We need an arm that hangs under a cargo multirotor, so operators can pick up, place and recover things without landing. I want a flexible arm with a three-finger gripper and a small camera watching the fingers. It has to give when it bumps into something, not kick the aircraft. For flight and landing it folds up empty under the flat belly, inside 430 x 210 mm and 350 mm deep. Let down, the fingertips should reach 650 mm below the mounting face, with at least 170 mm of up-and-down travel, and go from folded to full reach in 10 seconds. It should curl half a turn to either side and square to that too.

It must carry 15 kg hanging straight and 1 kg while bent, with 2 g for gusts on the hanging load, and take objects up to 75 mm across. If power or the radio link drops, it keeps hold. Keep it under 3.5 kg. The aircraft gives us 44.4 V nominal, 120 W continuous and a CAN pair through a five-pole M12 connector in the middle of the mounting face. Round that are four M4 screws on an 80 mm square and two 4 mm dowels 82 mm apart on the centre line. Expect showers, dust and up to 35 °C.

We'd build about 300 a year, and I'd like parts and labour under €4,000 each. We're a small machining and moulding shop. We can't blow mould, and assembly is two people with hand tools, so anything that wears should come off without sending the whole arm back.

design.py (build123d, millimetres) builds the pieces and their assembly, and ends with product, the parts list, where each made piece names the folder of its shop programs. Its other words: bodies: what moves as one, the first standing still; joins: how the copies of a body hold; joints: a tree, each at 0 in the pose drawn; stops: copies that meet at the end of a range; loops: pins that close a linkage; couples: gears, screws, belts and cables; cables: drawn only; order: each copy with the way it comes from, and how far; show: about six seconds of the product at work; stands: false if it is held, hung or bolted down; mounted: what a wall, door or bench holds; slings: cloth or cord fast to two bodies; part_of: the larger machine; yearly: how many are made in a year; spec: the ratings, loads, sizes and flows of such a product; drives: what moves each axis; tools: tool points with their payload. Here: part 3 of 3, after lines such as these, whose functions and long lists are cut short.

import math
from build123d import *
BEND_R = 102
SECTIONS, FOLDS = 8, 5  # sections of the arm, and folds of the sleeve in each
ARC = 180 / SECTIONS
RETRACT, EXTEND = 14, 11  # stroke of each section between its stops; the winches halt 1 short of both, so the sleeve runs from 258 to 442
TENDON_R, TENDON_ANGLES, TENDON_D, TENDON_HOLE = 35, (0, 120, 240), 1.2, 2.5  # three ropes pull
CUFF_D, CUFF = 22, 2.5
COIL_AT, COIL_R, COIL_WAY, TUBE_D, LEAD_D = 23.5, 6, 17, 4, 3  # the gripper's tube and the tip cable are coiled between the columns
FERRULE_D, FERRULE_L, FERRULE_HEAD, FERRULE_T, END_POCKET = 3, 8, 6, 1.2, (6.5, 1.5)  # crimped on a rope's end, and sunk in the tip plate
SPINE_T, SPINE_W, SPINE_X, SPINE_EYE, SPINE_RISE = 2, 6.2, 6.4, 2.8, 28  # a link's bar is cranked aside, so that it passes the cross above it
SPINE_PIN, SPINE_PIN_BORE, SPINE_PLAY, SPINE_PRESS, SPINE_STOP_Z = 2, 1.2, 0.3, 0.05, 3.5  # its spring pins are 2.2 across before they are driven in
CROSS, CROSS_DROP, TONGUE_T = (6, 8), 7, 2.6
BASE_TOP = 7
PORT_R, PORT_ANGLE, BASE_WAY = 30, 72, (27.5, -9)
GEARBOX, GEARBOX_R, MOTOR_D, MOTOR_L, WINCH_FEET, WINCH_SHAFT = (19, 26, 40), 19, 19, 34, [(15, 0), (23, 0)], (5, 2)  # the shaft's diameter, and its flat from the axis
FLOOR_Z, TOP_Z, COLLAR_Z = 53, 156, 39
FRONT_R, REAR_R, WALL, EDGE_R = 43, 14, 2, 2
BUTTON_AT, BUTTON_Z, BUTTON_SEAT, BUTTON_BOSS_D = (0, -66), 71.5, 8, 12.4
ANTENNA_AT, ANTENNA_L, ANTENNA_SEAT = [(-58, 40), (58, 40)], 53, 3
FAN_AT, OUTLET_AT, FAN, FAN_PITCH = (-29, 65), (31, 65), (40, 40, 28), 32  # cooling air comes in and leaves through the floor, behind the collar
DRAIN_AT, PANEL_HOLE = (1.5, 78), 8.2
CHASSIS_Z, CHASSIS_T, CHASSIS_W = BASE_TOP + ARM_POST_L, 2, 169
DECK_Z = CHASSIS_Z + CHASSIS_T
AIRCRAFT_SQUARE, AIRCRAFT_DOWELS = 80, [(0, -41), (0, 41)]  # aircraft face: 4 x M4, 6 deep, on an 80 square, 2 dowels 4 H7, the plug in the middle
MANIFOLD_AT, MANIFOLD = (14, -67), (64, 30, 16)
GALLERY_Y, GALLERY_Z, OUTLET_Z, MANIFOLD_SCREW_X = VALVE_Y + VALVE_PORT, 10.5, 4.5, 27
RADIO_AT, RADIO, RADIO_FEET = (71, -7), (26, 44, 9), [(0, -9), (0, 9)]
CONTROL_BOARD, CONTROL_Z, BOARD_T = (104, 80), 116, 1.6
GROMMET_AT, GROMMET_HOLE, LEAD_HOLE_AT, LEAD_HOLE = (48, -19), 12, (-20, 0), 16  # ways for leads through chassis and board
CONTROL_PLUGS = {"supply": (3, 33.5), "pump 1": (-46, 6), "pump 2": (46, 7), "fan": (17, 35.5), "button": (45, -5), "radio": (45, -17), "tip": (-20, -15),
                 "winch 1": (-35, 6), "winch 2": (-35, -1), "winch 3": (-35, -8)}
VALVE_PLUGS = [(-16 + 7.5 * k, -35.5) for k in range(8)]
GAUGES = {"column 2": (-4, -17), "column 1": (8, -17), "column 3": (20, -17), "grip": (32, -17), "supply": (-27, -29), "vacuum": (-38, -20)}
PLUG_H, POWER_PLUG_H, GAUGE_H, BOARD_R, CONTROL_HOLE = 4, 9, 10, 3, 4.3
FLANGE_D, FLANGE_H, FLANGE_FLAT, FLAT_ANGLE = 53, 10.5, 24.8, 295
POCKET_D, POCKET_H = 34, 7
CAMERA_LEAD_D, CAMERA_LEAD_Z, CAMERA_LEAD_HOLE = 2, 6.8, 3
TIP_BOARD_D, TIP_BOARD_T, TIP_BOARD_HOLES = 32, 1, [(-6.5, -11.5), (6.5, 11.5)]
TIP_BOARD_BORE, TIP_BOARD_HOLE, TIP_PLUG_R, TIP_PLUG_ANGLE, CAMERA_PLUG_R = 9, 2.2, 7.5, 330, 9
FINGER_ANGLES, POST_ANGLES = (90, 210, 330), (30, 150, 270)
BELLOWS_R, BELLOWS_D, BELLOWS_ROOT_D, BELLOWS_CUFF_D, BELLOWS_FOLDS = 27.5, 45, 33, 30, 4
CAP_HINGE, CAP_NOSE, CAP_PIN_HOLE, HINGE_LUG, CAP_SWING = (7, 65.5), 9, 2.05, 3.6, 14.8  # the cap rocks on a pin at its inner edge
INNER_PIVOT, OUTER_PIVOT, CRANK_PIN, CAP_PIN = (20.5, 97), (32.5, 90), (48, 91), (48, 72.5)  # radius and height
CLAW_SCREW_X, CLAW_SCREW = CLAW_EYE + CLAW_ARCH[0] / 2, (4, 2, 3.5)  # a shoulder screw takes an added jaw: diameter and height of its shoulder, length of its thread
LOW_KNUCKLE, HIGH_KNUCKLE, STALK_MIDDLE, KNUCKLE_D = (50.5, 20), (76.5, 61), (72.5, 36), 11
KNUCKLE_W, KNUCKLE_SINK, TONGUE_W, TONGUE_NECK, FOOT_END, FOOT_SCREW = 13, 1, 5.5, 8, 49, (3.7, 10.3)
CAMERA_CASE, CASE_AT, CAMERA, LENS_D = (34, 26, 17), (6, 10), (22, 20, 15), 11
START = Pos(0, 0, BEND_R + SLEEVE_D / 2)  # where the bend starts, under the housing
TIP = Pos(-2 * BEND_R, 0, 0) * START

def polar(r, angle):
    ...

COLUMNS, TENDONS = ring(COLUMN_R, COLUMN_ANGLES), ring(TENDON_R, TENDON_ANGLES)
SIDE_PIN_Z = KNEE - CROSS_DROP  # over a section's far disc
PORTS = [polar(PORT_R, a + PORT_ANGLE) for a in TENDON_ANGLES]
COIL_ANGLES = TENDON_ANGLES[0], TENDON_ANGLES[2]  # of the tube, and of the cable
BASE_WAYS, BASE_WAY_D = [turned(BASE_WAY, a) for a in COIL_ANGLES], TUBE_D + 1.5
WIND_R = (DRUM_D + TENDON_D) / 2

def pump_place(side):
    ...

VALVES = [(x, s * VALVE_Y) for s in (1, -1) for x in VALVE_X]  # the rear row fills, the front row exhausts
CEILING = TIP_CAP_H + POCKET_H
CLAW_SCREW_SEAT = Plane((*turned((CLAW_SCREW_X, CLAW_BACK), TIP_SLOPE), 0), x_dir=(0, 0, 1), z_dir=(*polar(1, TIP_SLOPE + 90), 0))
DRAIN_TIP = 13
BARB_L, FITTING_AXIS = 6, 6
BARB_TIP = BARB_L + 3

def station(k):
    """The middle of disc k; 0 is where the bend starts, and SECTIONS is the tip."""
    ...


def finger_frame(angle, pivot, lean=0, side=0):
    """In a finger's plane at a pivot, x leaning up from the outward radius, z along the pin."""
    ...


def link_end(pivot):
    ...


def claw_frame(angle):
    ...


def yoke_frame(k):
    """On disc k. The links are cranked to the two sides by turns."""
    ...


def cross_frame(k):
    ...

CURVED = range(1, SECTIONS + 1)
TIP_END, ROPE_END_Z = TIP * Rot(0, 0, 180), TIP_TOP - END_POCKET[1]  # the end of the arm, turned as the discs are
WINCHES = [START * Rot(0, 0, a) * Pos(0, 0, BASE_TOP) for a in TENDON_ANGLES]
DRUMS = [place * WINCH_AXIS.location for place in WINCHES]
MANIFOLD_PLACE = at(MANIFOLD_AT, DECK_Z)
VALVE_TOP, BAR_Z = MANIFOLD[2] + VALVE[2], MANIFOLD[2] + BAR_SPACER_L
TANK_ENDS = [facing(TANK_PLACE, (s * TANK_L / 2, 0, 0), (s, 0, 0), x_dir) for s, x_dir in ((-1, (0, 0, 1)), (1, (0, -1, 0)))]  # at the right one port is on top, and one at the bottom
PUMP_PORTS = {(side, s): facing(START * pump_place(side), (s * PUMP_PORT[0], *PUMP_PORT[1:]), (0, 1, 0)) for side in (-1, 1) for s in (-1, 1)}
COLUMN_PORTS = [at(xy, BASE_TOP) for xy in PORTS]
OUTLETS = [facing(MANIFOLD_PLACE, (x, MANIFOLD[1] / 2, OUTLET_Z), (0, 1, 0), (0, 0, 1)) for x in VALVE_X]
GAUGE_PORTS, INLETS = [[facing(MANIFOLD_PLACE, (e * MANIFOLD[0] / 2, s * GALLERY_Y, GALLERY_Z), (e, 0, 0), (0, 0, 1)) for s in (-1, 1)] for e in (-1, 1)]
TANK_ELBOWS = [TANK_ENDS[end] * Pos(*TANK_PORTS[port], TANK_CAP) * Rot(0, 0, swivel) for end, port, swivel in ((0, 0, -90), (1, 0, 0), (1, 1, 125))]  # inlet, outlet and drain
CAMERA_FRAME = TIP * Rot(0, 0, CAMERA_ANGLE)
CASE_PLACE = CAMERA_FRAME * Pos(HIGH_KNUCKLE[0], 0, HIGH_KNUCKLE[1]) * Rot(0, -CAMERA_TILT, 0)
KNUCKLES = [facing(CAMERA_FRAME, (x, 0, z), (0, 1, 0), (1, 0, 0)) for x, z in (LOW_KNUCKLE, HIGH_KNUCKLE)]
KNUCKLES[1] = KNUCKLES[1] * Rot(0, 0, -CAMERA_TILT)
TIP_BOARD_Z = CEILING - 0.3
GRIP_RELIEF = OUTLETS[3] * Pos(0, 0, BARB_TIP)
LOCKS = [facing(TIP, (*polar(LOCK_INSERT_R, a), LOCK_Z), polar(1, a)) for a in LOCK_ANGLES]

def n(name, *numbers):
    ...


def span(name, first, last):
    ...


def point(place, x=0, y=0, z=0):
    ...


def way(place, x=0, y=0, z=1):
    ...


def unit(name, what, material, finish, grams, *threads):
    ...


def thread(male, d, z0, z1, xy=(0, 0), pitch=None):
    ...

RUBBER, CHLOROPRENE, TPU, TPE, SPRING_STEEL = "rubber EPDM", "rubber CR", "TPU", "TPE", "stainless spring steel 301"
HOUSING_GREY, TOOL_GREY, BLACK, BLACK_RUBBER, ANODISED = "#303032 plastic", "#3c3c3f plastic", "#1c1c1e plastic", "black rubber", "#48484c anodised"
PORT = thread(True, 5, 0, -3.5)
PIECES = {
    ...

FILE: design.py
    **unit("Socket nut", "panel nut M12 x 1", "brass", "nickel", 2, thread(False, 12, 0, 3, pitch=1)),
    **unit("Grommet", "open grommet for hole 12, panel 2, bore 9", "rubber", BLACK_RUBBER, 0.5),
    **unit("Claw screw", "socket shoulder screw M3 x 3.5, shoulder 4 x 2", "alloy steel 42CrMo4", "blackened steel", 0.9, thread(True, 3, 0, -CLAW_SCREW[2])),
    **unit("Lead seal", "rubber cable sleeve 2 x 3.3 x 8", "rubber", BLACK_RUBBER, 0.1),
    **unit("Way seal", "rubber cable sleeve 4 x 5.8 x 9.5", "rubber", BLACK_RUBBER, 0.2),
    **{k: v for name, length in (("Stroke pin", CROSS[1]), ("Bend pin", CROSS[1]), ("Side pin", CROSS[0]))
       for k, v in unit(name, f"coiled spring pin ISO 8750 {SPINE_PIN} x {length}", SPRING_STEEL, "stainless steel", 0.1).items()},
    **unit("Bar spacer", "spacer sleeve 5 x 3.2 x 25", "aluminium", "aluminium", 0.8),
    **unit("Rope ferrule", "flanged swage stop for wire rope 1.2", "stainless steel 304", "stainless steel", 0.6),
    **unit("Vent membrane", "self-adhesive water-repellent vent gauze 40 in a foam rim", "foam", BLACK_RUBBER, 0.4),
    **unit("Filter", "push-on air inlet filter for 4 mm barb", "PP", "white plastic", 1.5), **unit("Silencer", "push-on air silencer for 4 mm barb", "PP", "white plastic", 1),
    **unit("Check valve", "push-on check valve for 4 mm barb", "PP", "blue plastic", 1), **unit("Reducer", "push-on reducer from 4 mm barb to tube 4 x 2.5", "PP", "white plastic", 0.4),
    **unit("Relief valve", "air relief valve M5, 200 kPa", "brass", "brass", 4, PORT), **unit("Grip relief valve", "push-on in-line air relief valve for 3 mm barb, 110 kPa", "PP", "blue plastic", 1),
    **unit("Barb", "straight barb fitting M5 for tube 4 x 2.5, with gasket", "brass", "nickel", 1.6, PORT),
    **unit("Elbow", "swivel barb elbow M5 for tube 4 x 2.5, with gasket", "brass", "nickel", 3, PORT),
    **unit("Tee", "swivel barb run tee M5 for tube 4 x 2.5, with gasket", "brass", "nickel", 3.3, PORT),
    **unit("Camera", "camera module 5 V 1 W with wide lens", "ABS", BLACK, 12),
}


# The air muscles push the discs apart and keep the three ropes taut; the winches set the ropes' lengths, and with them extension, bend and side bend.
# All eight sections hang on the same ropes and air, and their muscles are alike as springs, so they share each move equally; a load shifts the shares a little
def disc_body(k):
    return {0: "housing", SECTIONS: "tip"}.get(k, f"disc {k}")


def disc_copy(k):
    return {0: "Base plate-1", SECTIONS: "Tip plate-1"}.get(k, f"Spacer disc-{k}")


def yoke_copy(k):
    return f"Yoke-{k + 1}" if k < SECTIONS else "Tip yoke-1"


def muscles(k):
    return [f"Outer muscle-{2 * k - 1}", f"Inner muscle-{k}", f"Outer muscle-{2 * k}"]


STRAIGHTENED = {"bend": -ARC}  # the arm has to open out of its U before it can draw in fully, or curl fully sideways
AXES = "extension", "bend", "side bend"
BODIES, JOINTS, COUPLES, SLINGS = {"housing": []}, [], [], []
BONDS = [["Top sleeve-1", seat, "snap"] for seat in ("Base plate-1", "Shell-1")] + [[yoke_copy(k), disc_copy(k), "glue"] for k in range(SECTIONS + 1)]
for k in CURVED:
    near, link, knee, far, soft = disc_body(k - 1), f"link {k}", f"cross {k}", disc_body(k), [*muscles(k), f"Sleeve-{k}"]
    BODIES.update({link: [f"Spine link-{k}"], knee: [f"Cross-{k}", f"Bend pin-{k}", f"Side pin-{k}"], far: [disc_copy(k), yoke_copy(k), *muscles(k)]})
    BODIES[near] += [f"Sleeve-{k}", f"Stroke pin-{k}"]
    BONDS += [[c, disc_copy(end), "snap"] for c in soft for end in (k - 1, k)]
    BONDS += [[f"Stroke pin-{k}", yoke_copy(k - 1), "press"], [f"Bend pin-{k}", f"Cross-{k}", "press"], [f"Side pin-{k}", f"Cross-{k}", "press"]]
    SLINGS += [[c, near, far] for c in soft]
    section = [{"type": "slide", "on": near, "moves": link, "at": point(yoke_frame(k - 1), SPINE_X), "axis": way(station(k - 1), z=-1), "range": [-RETRACT, EXTEND]},
               {"type": "hinge", "on": link, "moves": knee, "at": point(cross_frame(k)), "axis": [0, 1, 0], "range": [-2 * ARC, 0]},
               {"type": "hinge", "on": knee, "moves": far, "at": point(station(k), z=SIDE_PIN_Z), "axis": way(station(k), 1, 0, 0), "range": [-ARC, ARC]}]
    for axis, joint in zip(AXES, section):
        if k == 1:
            JOINTS.append({"name": axis, **joint, **({} if axis == "bend" else {"after": STRAIGHTENED})})
        else:
            JOINTS.append({"name": f"{axis} {k}", **joint})
            COUPLES.append({"follows": f"{axis} {k}", "drive": axis, "ratio": 1, "cable": True})
WINCH_AXES = "bend", "side bend", "extension"
ROPE_PAID = {"bend": math.radians(TENDONS[0][0]), "side bend": math.radians(TENDONS[1][1]), "extension": 1}  # a section, for a degree or a mm
for k, (axis, place) in enumerate(zip(WINCH_AXES, DRUMS), 1):
    BODIES[f"drum {k}"] = [f"{name}-{k}" for name in ("Winch shaft", "Drum", "Drum screw")]
    JOINTS.append({"name": f"drum {k}", "type": "hinge", "on": "housing", "moves": f"drum {k}", "at": point(place), "axis": way(place)})
    COUPLES.append({"follows": f"drum {k}", "drive": axis, "ratio": round(math.degrees(SECTIONS * ROPE_PAID[axis] / WIND_R), 1), "cable": True})


def pivot_copies(f, pins):
    """Pins 0 to 3 of finger f are those of its two ladders, 4 and 5 those of its push link; each comes with two screws."""
    return [c for p in pins for c in [f"Finger pin-{4 * f + p + 1}" if p < 4 else f"Push pin-{2 * f + p - 3}", *n("Pin screw", 12 * f + 2 * p + 1, 12 * f + 2 * p + 2)]]


LOOPS, GRIPS = [], [f"grip {k}" for k in (1, 2, 3)]
for f, a in enumerate(FINGER_ANGLES):
    k, pin = f + 1, way(finger_frame(a, CAP_PIN))
    hinge = lambda name, on, pivot, **more: {"name": f"{name} {k}", "type": "hinge", "on": on, "moves": f"{name} {k}", "at": point(finger_frame(a, pivot)), "axis": pin, **more}
    BODIES.update({f"cap {k}": [f"Bellows cap-{k}", f"Cap pin-{k}", f"Finger bellows-{k}"],
                   f"push link {k}": [f"Push ladder-{k}", *span("Push link", 2 * k - 1, 2 * k), *pivot_copies(f, (4, 5))],
                   f"finger {k}": [f"Outer ladder-{k}", *span("Side link", 4 * k - 1, 4 * k), *pivot_copies(f, (2, 3))],
                   f"inner link {k}": [f"Inner ladder-{k}", *span("Side link", 4 * k - 3, 4 * k - 2), *pivot_copies(f, (0, 1))],
                   f"fingertip {k}": [f"Claw-{k}", f"Claw screw-{k}"]})
    others_open = {j: 0 for j in GRIPS if j != GRIPS[f]}  # one air line closes all three fingers, and one stops alone only where it meets the work
    JOINTS += [{**hinge("cap", "tip", CAP_HINGE, range=[0, CAP_SWING], flexes=f"Finger bellows-{k}", after=others_open), "name": GRIPS[f]},  # swings the finger by 42 degrees, until the claws all but meet
               hinge("finger", "tip", OUTER_PIVOT), hinge("push link", f"finger {k}", CRANK_PIN), hinge("inner link", "tip", INNER_PIVOT),
               hinge("fingertip", f"finger {k}", link_end(OUTER_PIVOT))]
    LOOPS += [{"between": [f"push link {k}", f"cap {k}"], "at": point(finger_frame(a, CAP_PIN)), "axis": pin},
              {"between": [f"inner link {k}", f"fingertip {k}"], "at": point(finger_frame(a, link_end(INNER_PIVOT))), "axis": pin}]
BODIES["tip"] += [*span("Rope ferrule", 1, 3), "Tip cap-1", "Tool flange-1", "Pocket seal-1", "Lead seal-1", *span("Flange screw", 1, 3), *n("Board washer", 1, 2), "Tip board-1",
                  *n("Pin screw", 37, 38), "Barb-1", "Key-1", "Neck seal-1", "Dish-1", *n("Lock insert", 1, 2), *n("Lock screw", 1, 2), "Palm-1",
                  *[c for name in ("Stop pin", "Palm screw", "Finger bracket", "Bracket screw") for c in span(name, 1, 3)],
                  "Camera foot-1", *n("Foot screw", 1, 2), "Knuckle screw-1", "Knuckle nut-1"]
BODIES.update({"stalk": ["Camera stalk-1"], "camera": ["Camera case-1", "Camera-1", "Camera bezel-1", "Knuckle screw-2", "Knuckle nut-2"]})
JOINTS += [{"name": name, "type": "hinge", "on": on, "moves": moves, "at": point(place), "axis": way(place), "range": travel, "holds_by": [fork, "Camera stalk-1"]}
           for name, on, moves, place, travel, fork in (("camera swing", "tip", "stalk", KNUCKLES[0], [-10, 79], "Camera foot-1"),
                                                        ("camera tilt", "stalk", "camera", KNUCKLES[1], [-47, 101], "Camera case-1"))]

# ---------------------------------------------------------------- cables
UP, DOWN, REAR, FRONT, RIGHT, LEFT = [0, 0, 1], [0, 0, -1], [0, 1, 0], [0, -1, 0], [1, 0, 0], [-1, 0, 0]
OUT, IN = 1, -1
RUN_TIP, BOARD_TOP = BARB_TIP + BARB_L, CONTROL_Z + BOARD_T
BLUE, RED, CORE_WIRE = "#3a78c8 plastic", "#b02a22 plastic", "black rubber"


def cable(d, finish, *through):
    return {"d": d, "finish": finish, "through": list(through)}


def via(place, xyz, heading, body="housing"):
    return [body, point(place, *xyz), way(place, *Vector(*heading).normalized())]


def bay(x, y, z, heading, body="housing"):
    return via(START, (x, y, z), heading, body)


def side_barb(fitting, leaving):
    return via(fitting, (BARB_TIP, 0, FITTING_AXIS), (leaving, 0, 0))


def end_barb(fitting, leaving, tip=RUN_TIP):
    return via(fitting, (0, 0, tip), (0, 0, leaving))


def tube(*through):
    return cable(TUBE_D, BLUE, *through)


def arch(start, end, z, top=None):
    """Up at one place and down at another, in a half circle that springs from a height."""
    (x0, y0), (x1, y1) = start, end
    return [bay(x0, y0, z, UP), bay((x0 + x1) / 2, (y0 + y1) / 2, top or z + math.dist(start, end) / 2, (x1 - x0, y1 - y0, 0)), bay(x1, y1, z, DOWN)]


def gauge_tube(fitting, name):
    start = side_barb(fitting, OUT)
    return tube(start, *arch(start[1][:2], GAUGES[name], BOARD_TOP + GAUGE_H))

def onto_plug(rise_at, name, high=PLUG_H):
    return arch(rise_at, CONTROL_PLUGS[name], BOARD_TOP + high)


def down_the_arm(side, last):
    """Through the base plate, then one turn to a section: the coil opens as the arm grows. last: two points in the last section, which leads it to the flange."""
    angle, lead = COIL_ANGLES[side], 2 * math.pi * COIL_R
    stations = [(0.55, "link 1"), (0.8, "cross 1"), (1, disc_body(1)),
                *[(k - back / 3, body) for k in CURVED[1:-1] for back, body in ((2, f"link {k}"), (1, f"cross {k}"), (0, disc_body(k)))]]
    pitch = math.radians(ARC) * (BEND_R + polar(COIL_AT, angle)[0])
    turns = [via(station(t) * Rot(0, 0, angle) * Pos(COIL_AT, 0, 0) * Rot(0, 0, 360 * t - 180), (COIL_R, 0, 0), (0, lead, -pitch), body) for t, body in stations]
    return [bay(*BASE_WAYS[side], BASE_TOP + 15, DOWN), bay(*BASE_WAYS[side], -CUFF, DOWN), *turns,
            *[via(station(SECTIONS), *words, f"{name} {SECTIONS}") for words, name in zip(last, ("link", "cross"))]]


def rope(k):
    """From its drum through the eyes of the discs to its ferrule."""
    xy, drum = TENDONS[k], DRUMS[k]
    first_section = [via(station(1), (*xy, z), DOWN, body) for z, body in ((2 * CUFF + 2, "link 1"), (2 * CUFF, "cross 1"))]
    return cable(TENDON_D, "stainless steel", via(drum, (-WIND_R, 0, 0), FRONT, f"drum {k + 1}"), bay(*xy, BASE_TOP, DOWN), bay(*xy, -CUFF, DOWN), *first_section,
                 *[via(station(i), (*xy, 0), DOWN, disc_body(i)) for i in CURVED[:-1]],
                 *[via(station(SECTIONS), (*xy, z - ROPE_END_Z), DOWN, "tip") for z in (FERRULE_L - FERRULE_T, 0)])


def feed(outlet, column, *through):
    """Down between the winches to a column's port."""
    x, y = polar(PORT_R - 8, TENDON_ANGLES[column] + PORT_ANGLE)
    return tube(end_barb(OUTLETS[outlet], OUT), *through, bay(x, y, CHASSIS_Z - 9, DOWN), bay(*PORTS[column], BASE_TOP + 25, DOWN), end_barb(COLUMN_PORTS[column], IN, BARB_TIP))


FEED_Z = DECK_Z + OUTLET_Z
AIR = [
    tube(end_barb(PUMP_PORTS[-1, -1], OUT, 21), side_barb(TANK_ELBOWS[0], IN)),
    tube(side_barb(TANK_ELBOWS[1], OUT), bay(58, 42.5, 141, LEFT), bay(51, 42.5, 141, LEFT), bay(38, 29, 140, FRONT), bay(39, -32, 136, FRONT), bay(52, -56.5, 114, DOWN), side_barb(INLETS[1], IN)),
    tube(side_barb(TANK_ELBOWS[2], OUT), bay(74.5, DRAIN_AT[1], 89, DOWN), bay(62, DRAIN_AT[1], 76.5, LEFT), bay(14, DRAIN_AT[1], 78.5, LEFT), bay(*DRAIN_AT, FLOOR_Z + DRAIN_TIP, DOWN)),
    tube(side_barb(INLETS[0], OUT), bay(60, -50, 136, (0.2, 1, 0)), end_barb(PUMP_PORTS[1, 1], IN, 15)),
    gauge_tube(GAUGE_PORTS[1], "supply"),
    tube(side_barb(GAUGE_PORTS[0], OUT), bay(-36, -52, 134, (-0.3, 1, 0.5)), bay(-38, -32.5, 140, REAR), bay(*GAUGES["vacuum"], BOARD_TOP + GAUGE_H, DOWN)),
    *[gauge_tube(outlet, name) for outlet, name in zip(OUTLETS, GAUGES)],
    feed(0, 1, bay(-10, -20, FEED_Z + 1, (-1, 1.4, 0))), feed(1, 0, bay(11, 4, FEED_Z + 1, (-0.1, 1, 0))), feed(2, 2, bay(18.5, -28, FEED_Z - 0.5, (-0.3, 1, -0.15))),
    tube(end_barb(GRIP_RELIEF, OUT, 21), bay(31, -7, 97, (-0.1, 1, 0.6)), bay(18, 4, 109, LEFT), bay(4, -2, 96, DOWN), bay(16, -9, 62, (0.5, -0.1, -1)),
         *down_the_arm(0, [((19, -6, 31), (0.55, 0, -1)), ((20.5, -2, 16), (-0.55, 0.25, -0.8))]), via(station(SECTIONS), (11, 0, 9.8), (-1, 0, -0.15), "tip"),
         via(TIP, (0, 0, CEILING - BARB_TIP), UP, "tip"))]
# The ropes are stainless, 7 x 49, coated with nylon, and break at 700 N. The drums hold 360 of rope in their first layer, and 404 is wound at the most.
ROPES = [rope(k) for k in range(3)]


def valve_lead(k, x, y):
    """From under the bar's edge, and between the gauges' tubes, to its plug."""
    plug, lane = VALVE_PLUGS[2 * (k % 4) + k // 4], MANIFOLD_AT[0] + x - 6
    over_bar = [via(MANIFOLD_PLACE, (x, -6, BAR_Z + 9), REAR)] if y < 0 else []
    return cable(1.4, RED, via(MANIFOLD_PLACE, (x, y * 1.65, VALVE_TOP), UP), *over_bar, bay(lane, -46, 136 if y < 0 else 132.5, REAR), bay(*plug, BOARD_TOP + PLUG_H, DOWN))


def winch_lead(k, *through):
    rise_at = LEAD_HOLE_AT[0] - 3, LEAD_HOLE_AT[1] + 4 - 4 * k
    return cable(2, CORE_WIRE, via(WINCHES[k], (GEARBOX_R, WIND_R, GEARBOX[2] + MOTOR_L), UP), *through, bay(*rise_at, CONTROL_Z - 2, UP), *onto_plug(rise_at, f"winch {k + 1}"))


EDGE_X, TIP_RISE_AT = CONTROL_BOARD[0] / 2 + 2, (LEAD_HOLE_AT[0] + 2, LEAD_HOLE_AT[1] + 4)
WIRING = [
    # The supply lead lies in a loop, so that the lid is lifted by 150 before its plug is pulled.
    cable(4, CORE_WIRE, bay(0, 0, TOP_Z - 12, DOWN), bay(13, -1, 131.5, RIGHT), bay(26, 12, 132, REAR), bay(12, 25, 133, LEFT), bay(-22, 8, 138, LEFT), bay(-35, 21, 139, REAR),
          bay(-22, 33.5, 139, RIGHT), bay(-9.5, 33.5, 139, RIGHT), bay(*CONTROL_PLUGS["supply"], BOARD_TOP + POWER_PLUG_H, DOWN)),
    cable(2.5, RED, via(START * pump_place(-1), (0, 35, 14), REAR), bay(-68, 37, 117, UP), bay(-59, 29, 128, (0.6, -1, 0.4)), bay(-50, 13, 134, (0.5, -1, 0)), bay(*CONTROL_PLUGS["pump 1"], BOARD_TOP + POWER_PLUG_H - 1, DOWN)),
    cable(2.5, RED, via(START * pump_place(1), (0, 35, 14), REAR), bay(70, -51, 117, UP), bay(64, -40, 129, (-0.4, 1, 0.2)), bay(50, -3, 134.5, (-0.4, 1, 0)), bay(*CONTROL_PLUGS["pump 2"], BOARD_TOP + POWER_PLUG_H - 1, DOWN)),
    cable(1.6, RED, bay(FAN_AT[0] + 8, FAN_AT[1] - 12, CHASSIS_Z, UP), bay(-8, 48, 97, RIGHT), bay(28, 41.5, CONTROL_Z - 2, UP), *onto_plug((28, 41.5), "fan")),
    cable(1.6, RED, bay(BUTTON_AT[0] + 4, BUTTON_AT[1], 82.6, RIGHT), bay(38, -48, 80, (1, 1, 0)), bay(GROMMET_AT[0], -27, 78, REAR), bay(GROMMET_AT[0], GROMMET_AT[1] + 2, DECK_Z, UP),
          bay(EDGE_X, -10, CONTROL_Z - 2, UP), *onto_plug((EDGE_X, -10), "button")),
    cable(2.2, CORE_WIRE, bay(RADIO_AT[0] - RADIO[0] / 2, GROMMET_AT[1] - 1.5, 78, LEFT), bay(GROMMET_AT[0] + 1, GROMMET_AT[1] - 1.5, DECK_Z, UP), bay(EDGE_X, -27, CONTROL_Z - 2, UP), *onto_plug((EDGE_X, -27), "radio")),
    cable(1.4, CORE_WIRE, bay(*ANTENNA_AT[1], FLOOR_Z + 7, UP), bay(RADIO_AT[0] + 4, RADIO_AT[1] + RADIO[1] / 2, 80, FRONT)),
    cable(1.4, CORE_WIRE, bay(*ANTENNA_AT[0], FLOOR_Z + 7, UP), bay(-44, 40, 73, RIGHT), bay(-18, 43.6, 73, RIGHT), bay(20, 44, 73, RIGHT), bay(44, 36, 78, (1, -0.5, 0)),
          bay(RADIO_AT[0] - 6, RADIO_AT[1] + RADIO[1] / 2, 80, FRONT)),
    winch_lead(0, bay(8, 13, 99, (-1, 0.2, 0.1)), bay(-12, 11, 102, (-1, -0.4, 0.2))), winch_lead(1), winch_lead(2),
    cable(LEAD_D, CORE_WIRE, *arch(CONTROL_PLUGS["tip"], TIP_RISE_AT, BOARD_TOP + PLUG_H), bay(*TIP_RISE_AT, CONTROL_Z - 1, DOWN), bay(-12, -6, 85, (0, -0.4, -1)),
          *down_the_arm(1, [((-16, -11, 25), (0.3, 0.3, -1)), ((-10.5, -7.5, 15), (0.6, 0.35, -1))]), via(station(SECTIONS), (-5.7, -3.8, 3), (0.1, 0.2, -1), "tip"),
          via(TIP * Rot(0, 0, TIP_PLUG_ANGLE), (TIP_PLUG_R - 0.8, 0, TIP_BOARD_Z - TIP_BOARD_T - PLUG_H), UP, "tip")),
    cable(CAMERA_LEAD_D, CORE_WIRE, via(CAMERA_FRAME, (CAMERA_PLUG_R + 2, 0, 7.5), RIGHT, "tip"), *[via(CAMERA_FRAME, (x, 0, CAMERA_LEAD_Z), RIGHT, "tip") for x in (POCKET_D / 2, FLANGE_FLAT)],
          via(CAMERA_FRAME, (FLANGE_FLAT + 7, -1.5, 5.4), (1, -0.4, 0), "tip"), via(CAMERA_FRAME, (FOOT_END - 7, -9, 5.4), (0.65, -0.75, 0), "tip"),
          via(CAMERA_FRAME, (LOW_KNUCKLE[0] + 2, -11, LOW_KNUCKLE[1] - 2), (0.6, 0.2, 1), "tip"),
          via(CAMERA_FRAME, (STALK_MIDDLE[0] - 1, -8.5, STALK_MIDDLE[1]), (0.6, 0, 1), "stalk"), via(CASE_PLACE, (CASE_AT[0], 1.5 - CAMERA[1] / 2, CASE_AT[1] + WALL), UP, "camera"))]
CABLES = AIR + ROPES + [valve_lead(k, *xy) for k, xy in enumerate(VALVES)] + WIRING


# ---------------------------------------------------------------- order of assembly
def put(copies, side=UP, travel=40, **more):
    return {"put": [copies] if isinstance(copies, str) else copies, "from": list(side), "travel": travel, **more}


def along(copies, *moves):
    return {"put": [copies] if isinstance(copies, str) else copies, "path": [[round(v * length, 3) for v in side] for side, length in moves]}


def each(name, first, places, side=(0, 0, 1), travel=20):
    return [put(f"{name}-{first + k}", way(place, *side), travel) for k, place in enumerate(places)]


def vertebra_steps(k):
    """The yoke of disc k, with the link that slides in it and the cross that it carries."""
    link = [put(f"Spine link-{k + 1}", way(station(k), z=-1), 40), put(f"Stroke pin-{k + 1}", REAR, 10)] if k < SECTIONS else []
    knee = [put(f"Cross-{k}", way(station(k)), 10), put(f"Side pin-{k}", way(station(k), (-1) ** k, 0, 0), 8)] if k else []
    return {"group": f"vertebra {k}", "steps": [{"put": [yoke_copy(k)]}, *knee, *link]}


def section_steps(k):
    """The vertebra is pinned to the link before it; muscles and sleeve snap into the near disc, and the far disc is pushed home over all of them."""
    onward, swing = way(station(k), z=-1), {"at": point(START, -BEND_R), "axis": REAR, "angle": ARC}
    return [vertebra_steps(k), put(f"@vertebra {k}", onward, 10), put(f"Bend pin-{k}", REAR, 10), put(muscles(k), way(station(k - 1), z=-1), 6),
            put(f"Sleeve-{k}", onward, 25, turn=swing), put(disc_copy(k), onward, 40)]


def finger_steps(f):
    k, frame = f + 1, finger_frame(FINGER_ANGLES[f], CAP_PIN)
    out, left, right = way(frame, 1, 0, 0), way(frame, z=-1), way(frame)
    pins = [pivot_copies(f, [p]) for p in range(6)]
    return [put(f"Inner ladder-{k}", UP, 70), put(f"Outer ladder-{k}", out, 60), put(f"Push ladder-{k}", out, 40),
            put(f"Claw-{k}", UP, 20), put(f"Claw screw-{k}", way(claw_frame(FINGER_ANGLES[f]) * CLAW_SCREW_SEAT.location), 8),
            put([*n("Side link", 4 * k - 3, 4 * k - 1), f"Push link-{2 * k - 1}"], left, 6), put([*n("Side link", 4 * k - 2, 4 * k), f"Push link-{2 * k}"], right, 6),
            put([p[0] for p in pins], right, 28), put([p[1] for p in pins], left, 6), put([p[2] for p in pins], right, 6)]


OUTWARD = way(CAMERA_FRAME, 1, 0, 0)
ORDER = [
    {"put": ["Shell-1"]}, put(span("Insert", 1, 4), UP, 60), put([*n("Antenna", 1, 2), "Stop button-1", "Drain valve-1"], DOWN, 40),
    put([*n("Antenna nut", 1, 2), *n("Button nut", 1, 2)], UP, 90), put(n("Vent membrane", 1, 2), UP, 90),
    {"group": "accumulator", "steps": [{"put": ["Tank tube-1"]}, *each("Tank cap", 1, TANK_ENDS), *each("Elbow", 5, TANK_ELBOWS), put("Relief valve-1", LEFT, 10)]},
    {"group": "valve block", "steps": [{"put": ["Manifold-1"]}, put(n("Elbow", 1, 2), RIGHT, 10), put(n("Elbow", 3, 4), LEFT, 10), put(span("Tee", 1, 4), REAR, 10), put("Grip relief valve-1", REAR, 10),
                                       put([*span("Valve", 1, 8), *span("Bar spacer", 1, 3)], UP, 10), put("Valve pad-1", UP, 10), put("Valve bar-1", UP, 10), put(span("Bar screw", 1, 3), UP, 40)]},
    {"group": "left pump", "steps": [{"put": ["Pump-1"]}, put(span("Pump mount", 1, 4), DOWN, 10), put(["Filter-1", "Check valve-1"], REAR, 40)]},
    {"group": "right pump", "steps": [{"put": ["Pump-2"]}, put(span("Pump mount", 5, 8), DOWN, 10), put(["Silencer-1", "Reducer-1"], FRONT, 40)]},
    {"group": "deck", "steps": [
        {"put": ["Chassis-1"]}, put("Grommet-1", UP, 10), put(["Radio-1", "Fan-1"], DOWN, 10), put([*span("Short screw", 5, 8), *n("Lock washer", 1, 2)], UP, 10), put(n("Long screw", 1, 2), UP, 10),
        put(span("Lower post", 1, 4), UP, 10), put(span("Post lock washer", 1, 4), DOWN, 5), put(span("Post screw", 1, 4), DOWN, 12),
        put("@accumulator", UP, 40), *each("Tank screw", 1, TANK_ENDS), put("@valve block", UP, 45), put(n("Lock washer", 3, 4), DOWN, 5), put(n("Long screw", 3, 4), DOWN, 12),
        put("@left pump", UP, 60), put("@right pump", UP, 60), put(span("Mount screw", 1, 8), DOWN, 10)]},
    put("@deck", UP, 90), put(span("Short screw", 1, 4), UP, 70),
    *[{"group": f"winch {k}", "steps": [{"put": [f"Winch-{k}", f"Winch shaft-{k}"]}, put(f"Drum-{k}", way(place), 15), put(f"Drum screw-{k}", UP, 10)]} for k, place in enumerate(DRUMS, 1)],
    {"group": "arm", "steps": [
        {"put": ["Base plate-1"]}, put([*span("Barb", 2, 4), *n("Way seal", 1, 2)], UP, 10), put(span("Arm post", 1, 3), UP, 12), vertebra_steps(0), put("@vertebra 0", UP, 35),
        *[put(f"@winch {k}", UP, 80) for k in (1, 2, 3)], put(span("Winch screw", 1, 6), DOWN, 20), put("Top sleeve-1", DOWN, 70),
        *[step for k in CURVED for step in section_steps(k)], put(span("Rope ferrule", 1, 3), UP, 15)]},
    put("@arm", DOWN, 55), put(span("Post lock washer", 5, 7), UP, 70), put(span("Post screw", 5, 7), UP, 70), put("Control board-1", UP, 35), put(span("Upper post", 1, 4), UP, 35),
    put("Band-1", UP, 25),
    {"group": "lid", "steps": [{"put": ["Cover-1"]}, put(span("Insert", 5, 10), UP, 12), put("Gasket-1", UP, 10), put("Adapter-1", UP, 10), put([*span("Cover screw", 1, 6), "Aircraft socket-1"], UP, 15),
                               put("Socket nut-1", DOWN, 15)]},
    put("@lid", UP, 20), put(span("Adapter screw", 1, 4), UP, 15),
    put("Tip cap-1", UP, 10), put("Pocket seal-1", UP, 10),
    {"group": "coupling", "steps": [{"put": ["Tool flange-1"]}, put("Barb-1", DOWN, 15), put(n("Board washer", 1, 2), DOWN, 10), put("Tip board-1", DOWN, 12),
                                    put(n("Pin screw", 37, 38), DOWN, 10), put("Lead seal-1", OUTWARD, 10), put("Key-1", UP, 25), put("Neck seal-1", UP, 10)]},
    put("@coupling", UP, 10), put(span("Flange screw", 1, 3), UP, 30),
    {"group": "palm", "steps": [{"put": ["Palm-1"]}, put(span("Finger bracket", 1, 3), UP, 10), put([*span("Stop pin", 1, 3), *span("Bracket screw", 1, 3)], DOWN, 12)]},
    {"group": "gripper", "steps": [
        {"put": ["Dish-1"]}, *each("Lock insert", 1, LOCKS, travel=30),
        *[along(f"Finger bellows-{k + 1}", (UP, 0.3), ([*polar(1, a), 0], 5), (UP, 50)) for k, a in enumerate(FINGER_ANGLES)],
        put(span("Bellows cap", 1, 3), UP, 30),
        *[along(f"Cap pin-{k + 1}", ([*polar(1, a + 90), 0], 8.7), (UP, 25)) for k, a in enumerate(FINGER_ANGLES)],
        put("@palm", UP, 20), put(span("Palm screw", 1, 3), UP, 18), *[step for f in range(3) for step in finger_steps(f)]]},
    put("@gripper", UP, 20), *each("Lock screw", 1, LOCKS, travel=35),
    put("Camera foot-1", OUTWARD, 30), put(n("Foot screw", 1, 2), OUTWARD, 30), put("Camera stalk-1", OUTWARD, 20),
    {"group": "camera", "steps": [{"put": ["Camera case-1"]}, put("Camera-1", way(CASE_PLACE), 20), put("Camera bezel-1", way(CASE_PLACE), 12)]},
    along("@camera", (way(CASE_PLACE), 12), (OUTWARD, 25)), put(n("Knuckle nut", 1, 2), way(CAMERA_FRAME, 0, -1, 0), 6), put(n("Knuckle screw", 1, 2), way(CAMERA_FRAME, 0, 1, 0), 15),
]

GRASP = point(TIP, z=130)
COLUMN_AREA, BELLOWS_AREA = 523, 1020  # effective, mm2
WORKING, GRIPPING, GRIP_HIGHEST = 0.17, 0.1, 0.11  # MPa; the gripper has a relief valve of its own
RELIEF_BAR = 2  # of the accumulator
PUSH, PULL, WINDING = COLUMN_AREA * WORKING, 1000 / WIND_R, 30  # N of a column, N of a winch at its rated torque, and mm of rope a second
MOMENTS = PULL * TENDONS[1][1] / 1000, 2 * PUSH * (COLUMNS[0][0] - TENDONS[1][0]) / 1000  # N m in each section: of one rope in the weakest direction, and of two ropes against two columns
BEND_SPEED = math.degrees(WINDING / TENDON_R)


def arm_drive(joint, rated, peak, speed, **more):
    k = WINCH_AXES.index(joint) + 1
    return {"joint": joint, "by": [f"Winch-{k}", f"Winch shaft-{k}"], "rated": round(SECTIONS * rated), "peak": round(SECTIONS * peak), "speed": round(speed / SECTIONS, 1), **more}


product = {
    "name": "Soft pneumatic aerial arm with three-finger gripper",
    "yearly": 300,
    "pieces": PIECES,
    "bodies": BODIES,
    "joins": [  # metal threads get a medium threadlocker that is safe on plastics; air fittings seal on their gaskets
        *BONDS,
        *[[c, "Shell-1" if k < 4 else "Cover-1", "press"] for k, c in enumerate(span("Insert", 1, 10))],  # all inserts are knurled, and melted in
        *[[c, "Tank tube-1", "weld"] for c in n("Tank cap", 1, 2)],  # TIG, all round
        *[[c, "Shell-1", "glue"] for c in n("Vent membrane", 1, 2)], ["Lead seal-1", "Tool flange-1", "press"], *[[c, "Base plate-1", "press"] for c in n("Way seal", 1, 2)],
        *[[c, seat, "press"] for c, seat in (("Filter-1", "Pump-1"), ("Check valve-1", "Pump-1"), ("Silencer-1", "Pump-2"), ("Reducer-1", "Pump-2"),
                                             ("Grip relief valve-1", "Tee-4"))],  # on barbs, pulled off by hand
        *[[f"Side link-{4 * k - i}", f"{'Outer' if i < 2 else 'Inner'} ladder-{k}", "glue"] for k in (1, 2, 3) for i in range(4)],  # so the steel takes the fingers' bending
        *[join for k in (1, 2, 3) for join in ([f"Finger bellows-{k}", "Dish-1", "glue"], [f"Finger bellows-{k}", f"Bellows cap-{k}", "glue"],
                                               [f"Cap pin-{k}", f"Bellows cap-{k}", "glue"], [f"Stop pin-{k}", f"Finger bracket-{k}", "press"])],
        *[[c, "Dish-1", "press"] for c in n("Lock insert", 1, 2)], *[[c, "Camera case-1", "glue"] for c in ("Camera-1", "Camera bezel-1")]],
    "joints": JOINTS,
    "couples": COUPLES,
    "loops": LOOPS,
    "slings": SLINGS,  # the pleated lengths between two discs, which fold as these move
    "stops": [*[{"joint": "extension", "at": end, "between": ["Stroke pin-1", "Spine link-1"]} for end in (-RETRACT, EXTEND)],
              *[{"joint": g, "at": end, "between": [f"Bellows cap-{k}", stop]} for k, g in enumerate(GRIPS, 1) for end, stop in ((0, "Dish-1"), (CAP_SWING, f"Stop pin-{k}"))]],
    # The winches pull 395 N together, and the columns push 267 N. Each section has 4 N m of bend, and 5.5 at the most; of that the walls of muscles and sleeve
    # take 0.5 N m when the arm is straight and 1.1 N m in the reversed U, and arm and gripper 1.6 N m at the root. Worm gears and shut valves hold a pose without current.
    "drives": [arm_drive("extension", 3 * PUSH, 3 * PULL, WINDING), arm_drive("bend", *MOMENTS, BEND_SPEED, **{"with": "extension"}), arm_drive("side bend", *MOMENTS, BEND_SPEED, **{"with": "bend"}),
               *[{"joint": g, "by": ["Dish-1", f"Finger bellows-{k}"], "speed": 10,  # 10 to 17 N at a tip
                  **{word: round(BELLOWS_AREA * p * (BELLOWS_R - CAP_HINGE[0]) / 1000, 1) for word, p in (("rated", GRIPPING), ("peak", GRIP_HIGHEST))}} for k, g in enumerate(GRIPS, 1)]],
    "tools": [{"on": "Palm-1", "at": GRASP, "payload_kg": 1}],  # what it bends with; hanging straight on its ropes, with the claws hooked under the load, it lifts 15 kg (see "loads")
    # Rails, all on the control board
    #   aircraft, 30 to 51 V, 2.4 A at 44.4 V and 3.7 A at the peak: M12 socket, four-core lead (with the CAN pair) to J9, fuse F1 in its holder, suppressor diode D9
    #   24 V, 2.7 A: converter U12; transistor Q9 passes it on as the drive rail while the stop button's contact is shut
    #   5 V, 1.1 A: converter U11, for the radio, and through the resettable fuse F2 for the tip;  3.3 V, 0.1 A: regulators on the control and tip boards
    # Loads and inputs
    #   pressure and vacuum pump, 1 A each with their own brushless drivers: drive rail and a speed line, three-core leads to J15, J16
    #   8 valves, 21 mA each, shut without current and while the processor starts: drive rail, transistors Q1 to Q8 with their diodes, twin leads to J1 to J8
    #   fan, 0.25 A: 24 V, twin lead to J17; its air carries 60 W off at 13 K, and the processor slows the pumps when thermistor R28 passes 50 C
    #   stop button: twin lead to J18; it cuts the drive rail, so winches and pumps stop and the valves trap the air
    #   3 winches, 0.3 A each and 0.7 A at the peak, with their own drivers and encoders: the fused supply, CAN, and the drive rail as their enable; five-core leads to J11 to J13
    #   6 pressure sensors U5 to U10, each on its tube
    #   radio: six-core lead to J10, and a coaxial lead to each antenna
    #   tip board (inertial sensor): six-core coiled lead from J14 down the arm;  camera: four-core lead to the tip board's J2
    "cables": CABLES,
    # For service, four screws lift the lid off pumps, valves and control board, whose plugs and tubes are all on its top. Under the board, three screws and four tubes
    # free the arm with its winches. The gripper comes off by its two lock screws, with the camera's stalk swung down. The accumulator is drained from outside.
    "order": ORDER,  # tubes and leads go in with the pieces that they join, and each disc is threaded on ropes and coils
    "show": [{"move": {"bend": -18}, "seconds": 1.6}, {"move": {"extension": EXTEND - 1}, "seconds": 0.8}, {"move": dict.fromkeys(GRIPS, CAP_SWING), "seconds": 0.7},
             {"move": {"bend": -ARC, "extension": -6}, "seconds": 0.8}, {"move": {"side bend": 9, "bend": -14, "extension": 0}, "seconds": 1}, {"move": dict.fromkeys(GRIPS, 0), "seconds": 0.5},
             {"move": {"side bend": 0, "bend": 0}, "seconds": 1.4}],
    "stands": False,
    "mounted": ["Adapter-1"],
    "part_of": "cargo multirotor",
    "spec": {"grams": 3030,
             "size": [381, 185, 314], "volts": 44.4, "watts": 120,
             "mates": [["Adapter-1", f"holes {AIRCRAFT_SQUARE}"]],
             "loads": [{"on": "Base plate-1", "newtons": 320, "way": DOWN}, {"in": "Tank tube-1", "bar": 1.5 * RELIEF_BAR}],  # arm and 15 kg hanging, at 2 g; the accumulator's proof
             "flows": [{"of": "air", "bar": RELIEF_BAR, "in": point(START, *PORTS[0], 1), "out": point(station(SECTIONS), *COLUMNS[0], 4), "bore": 1.5}]},
}
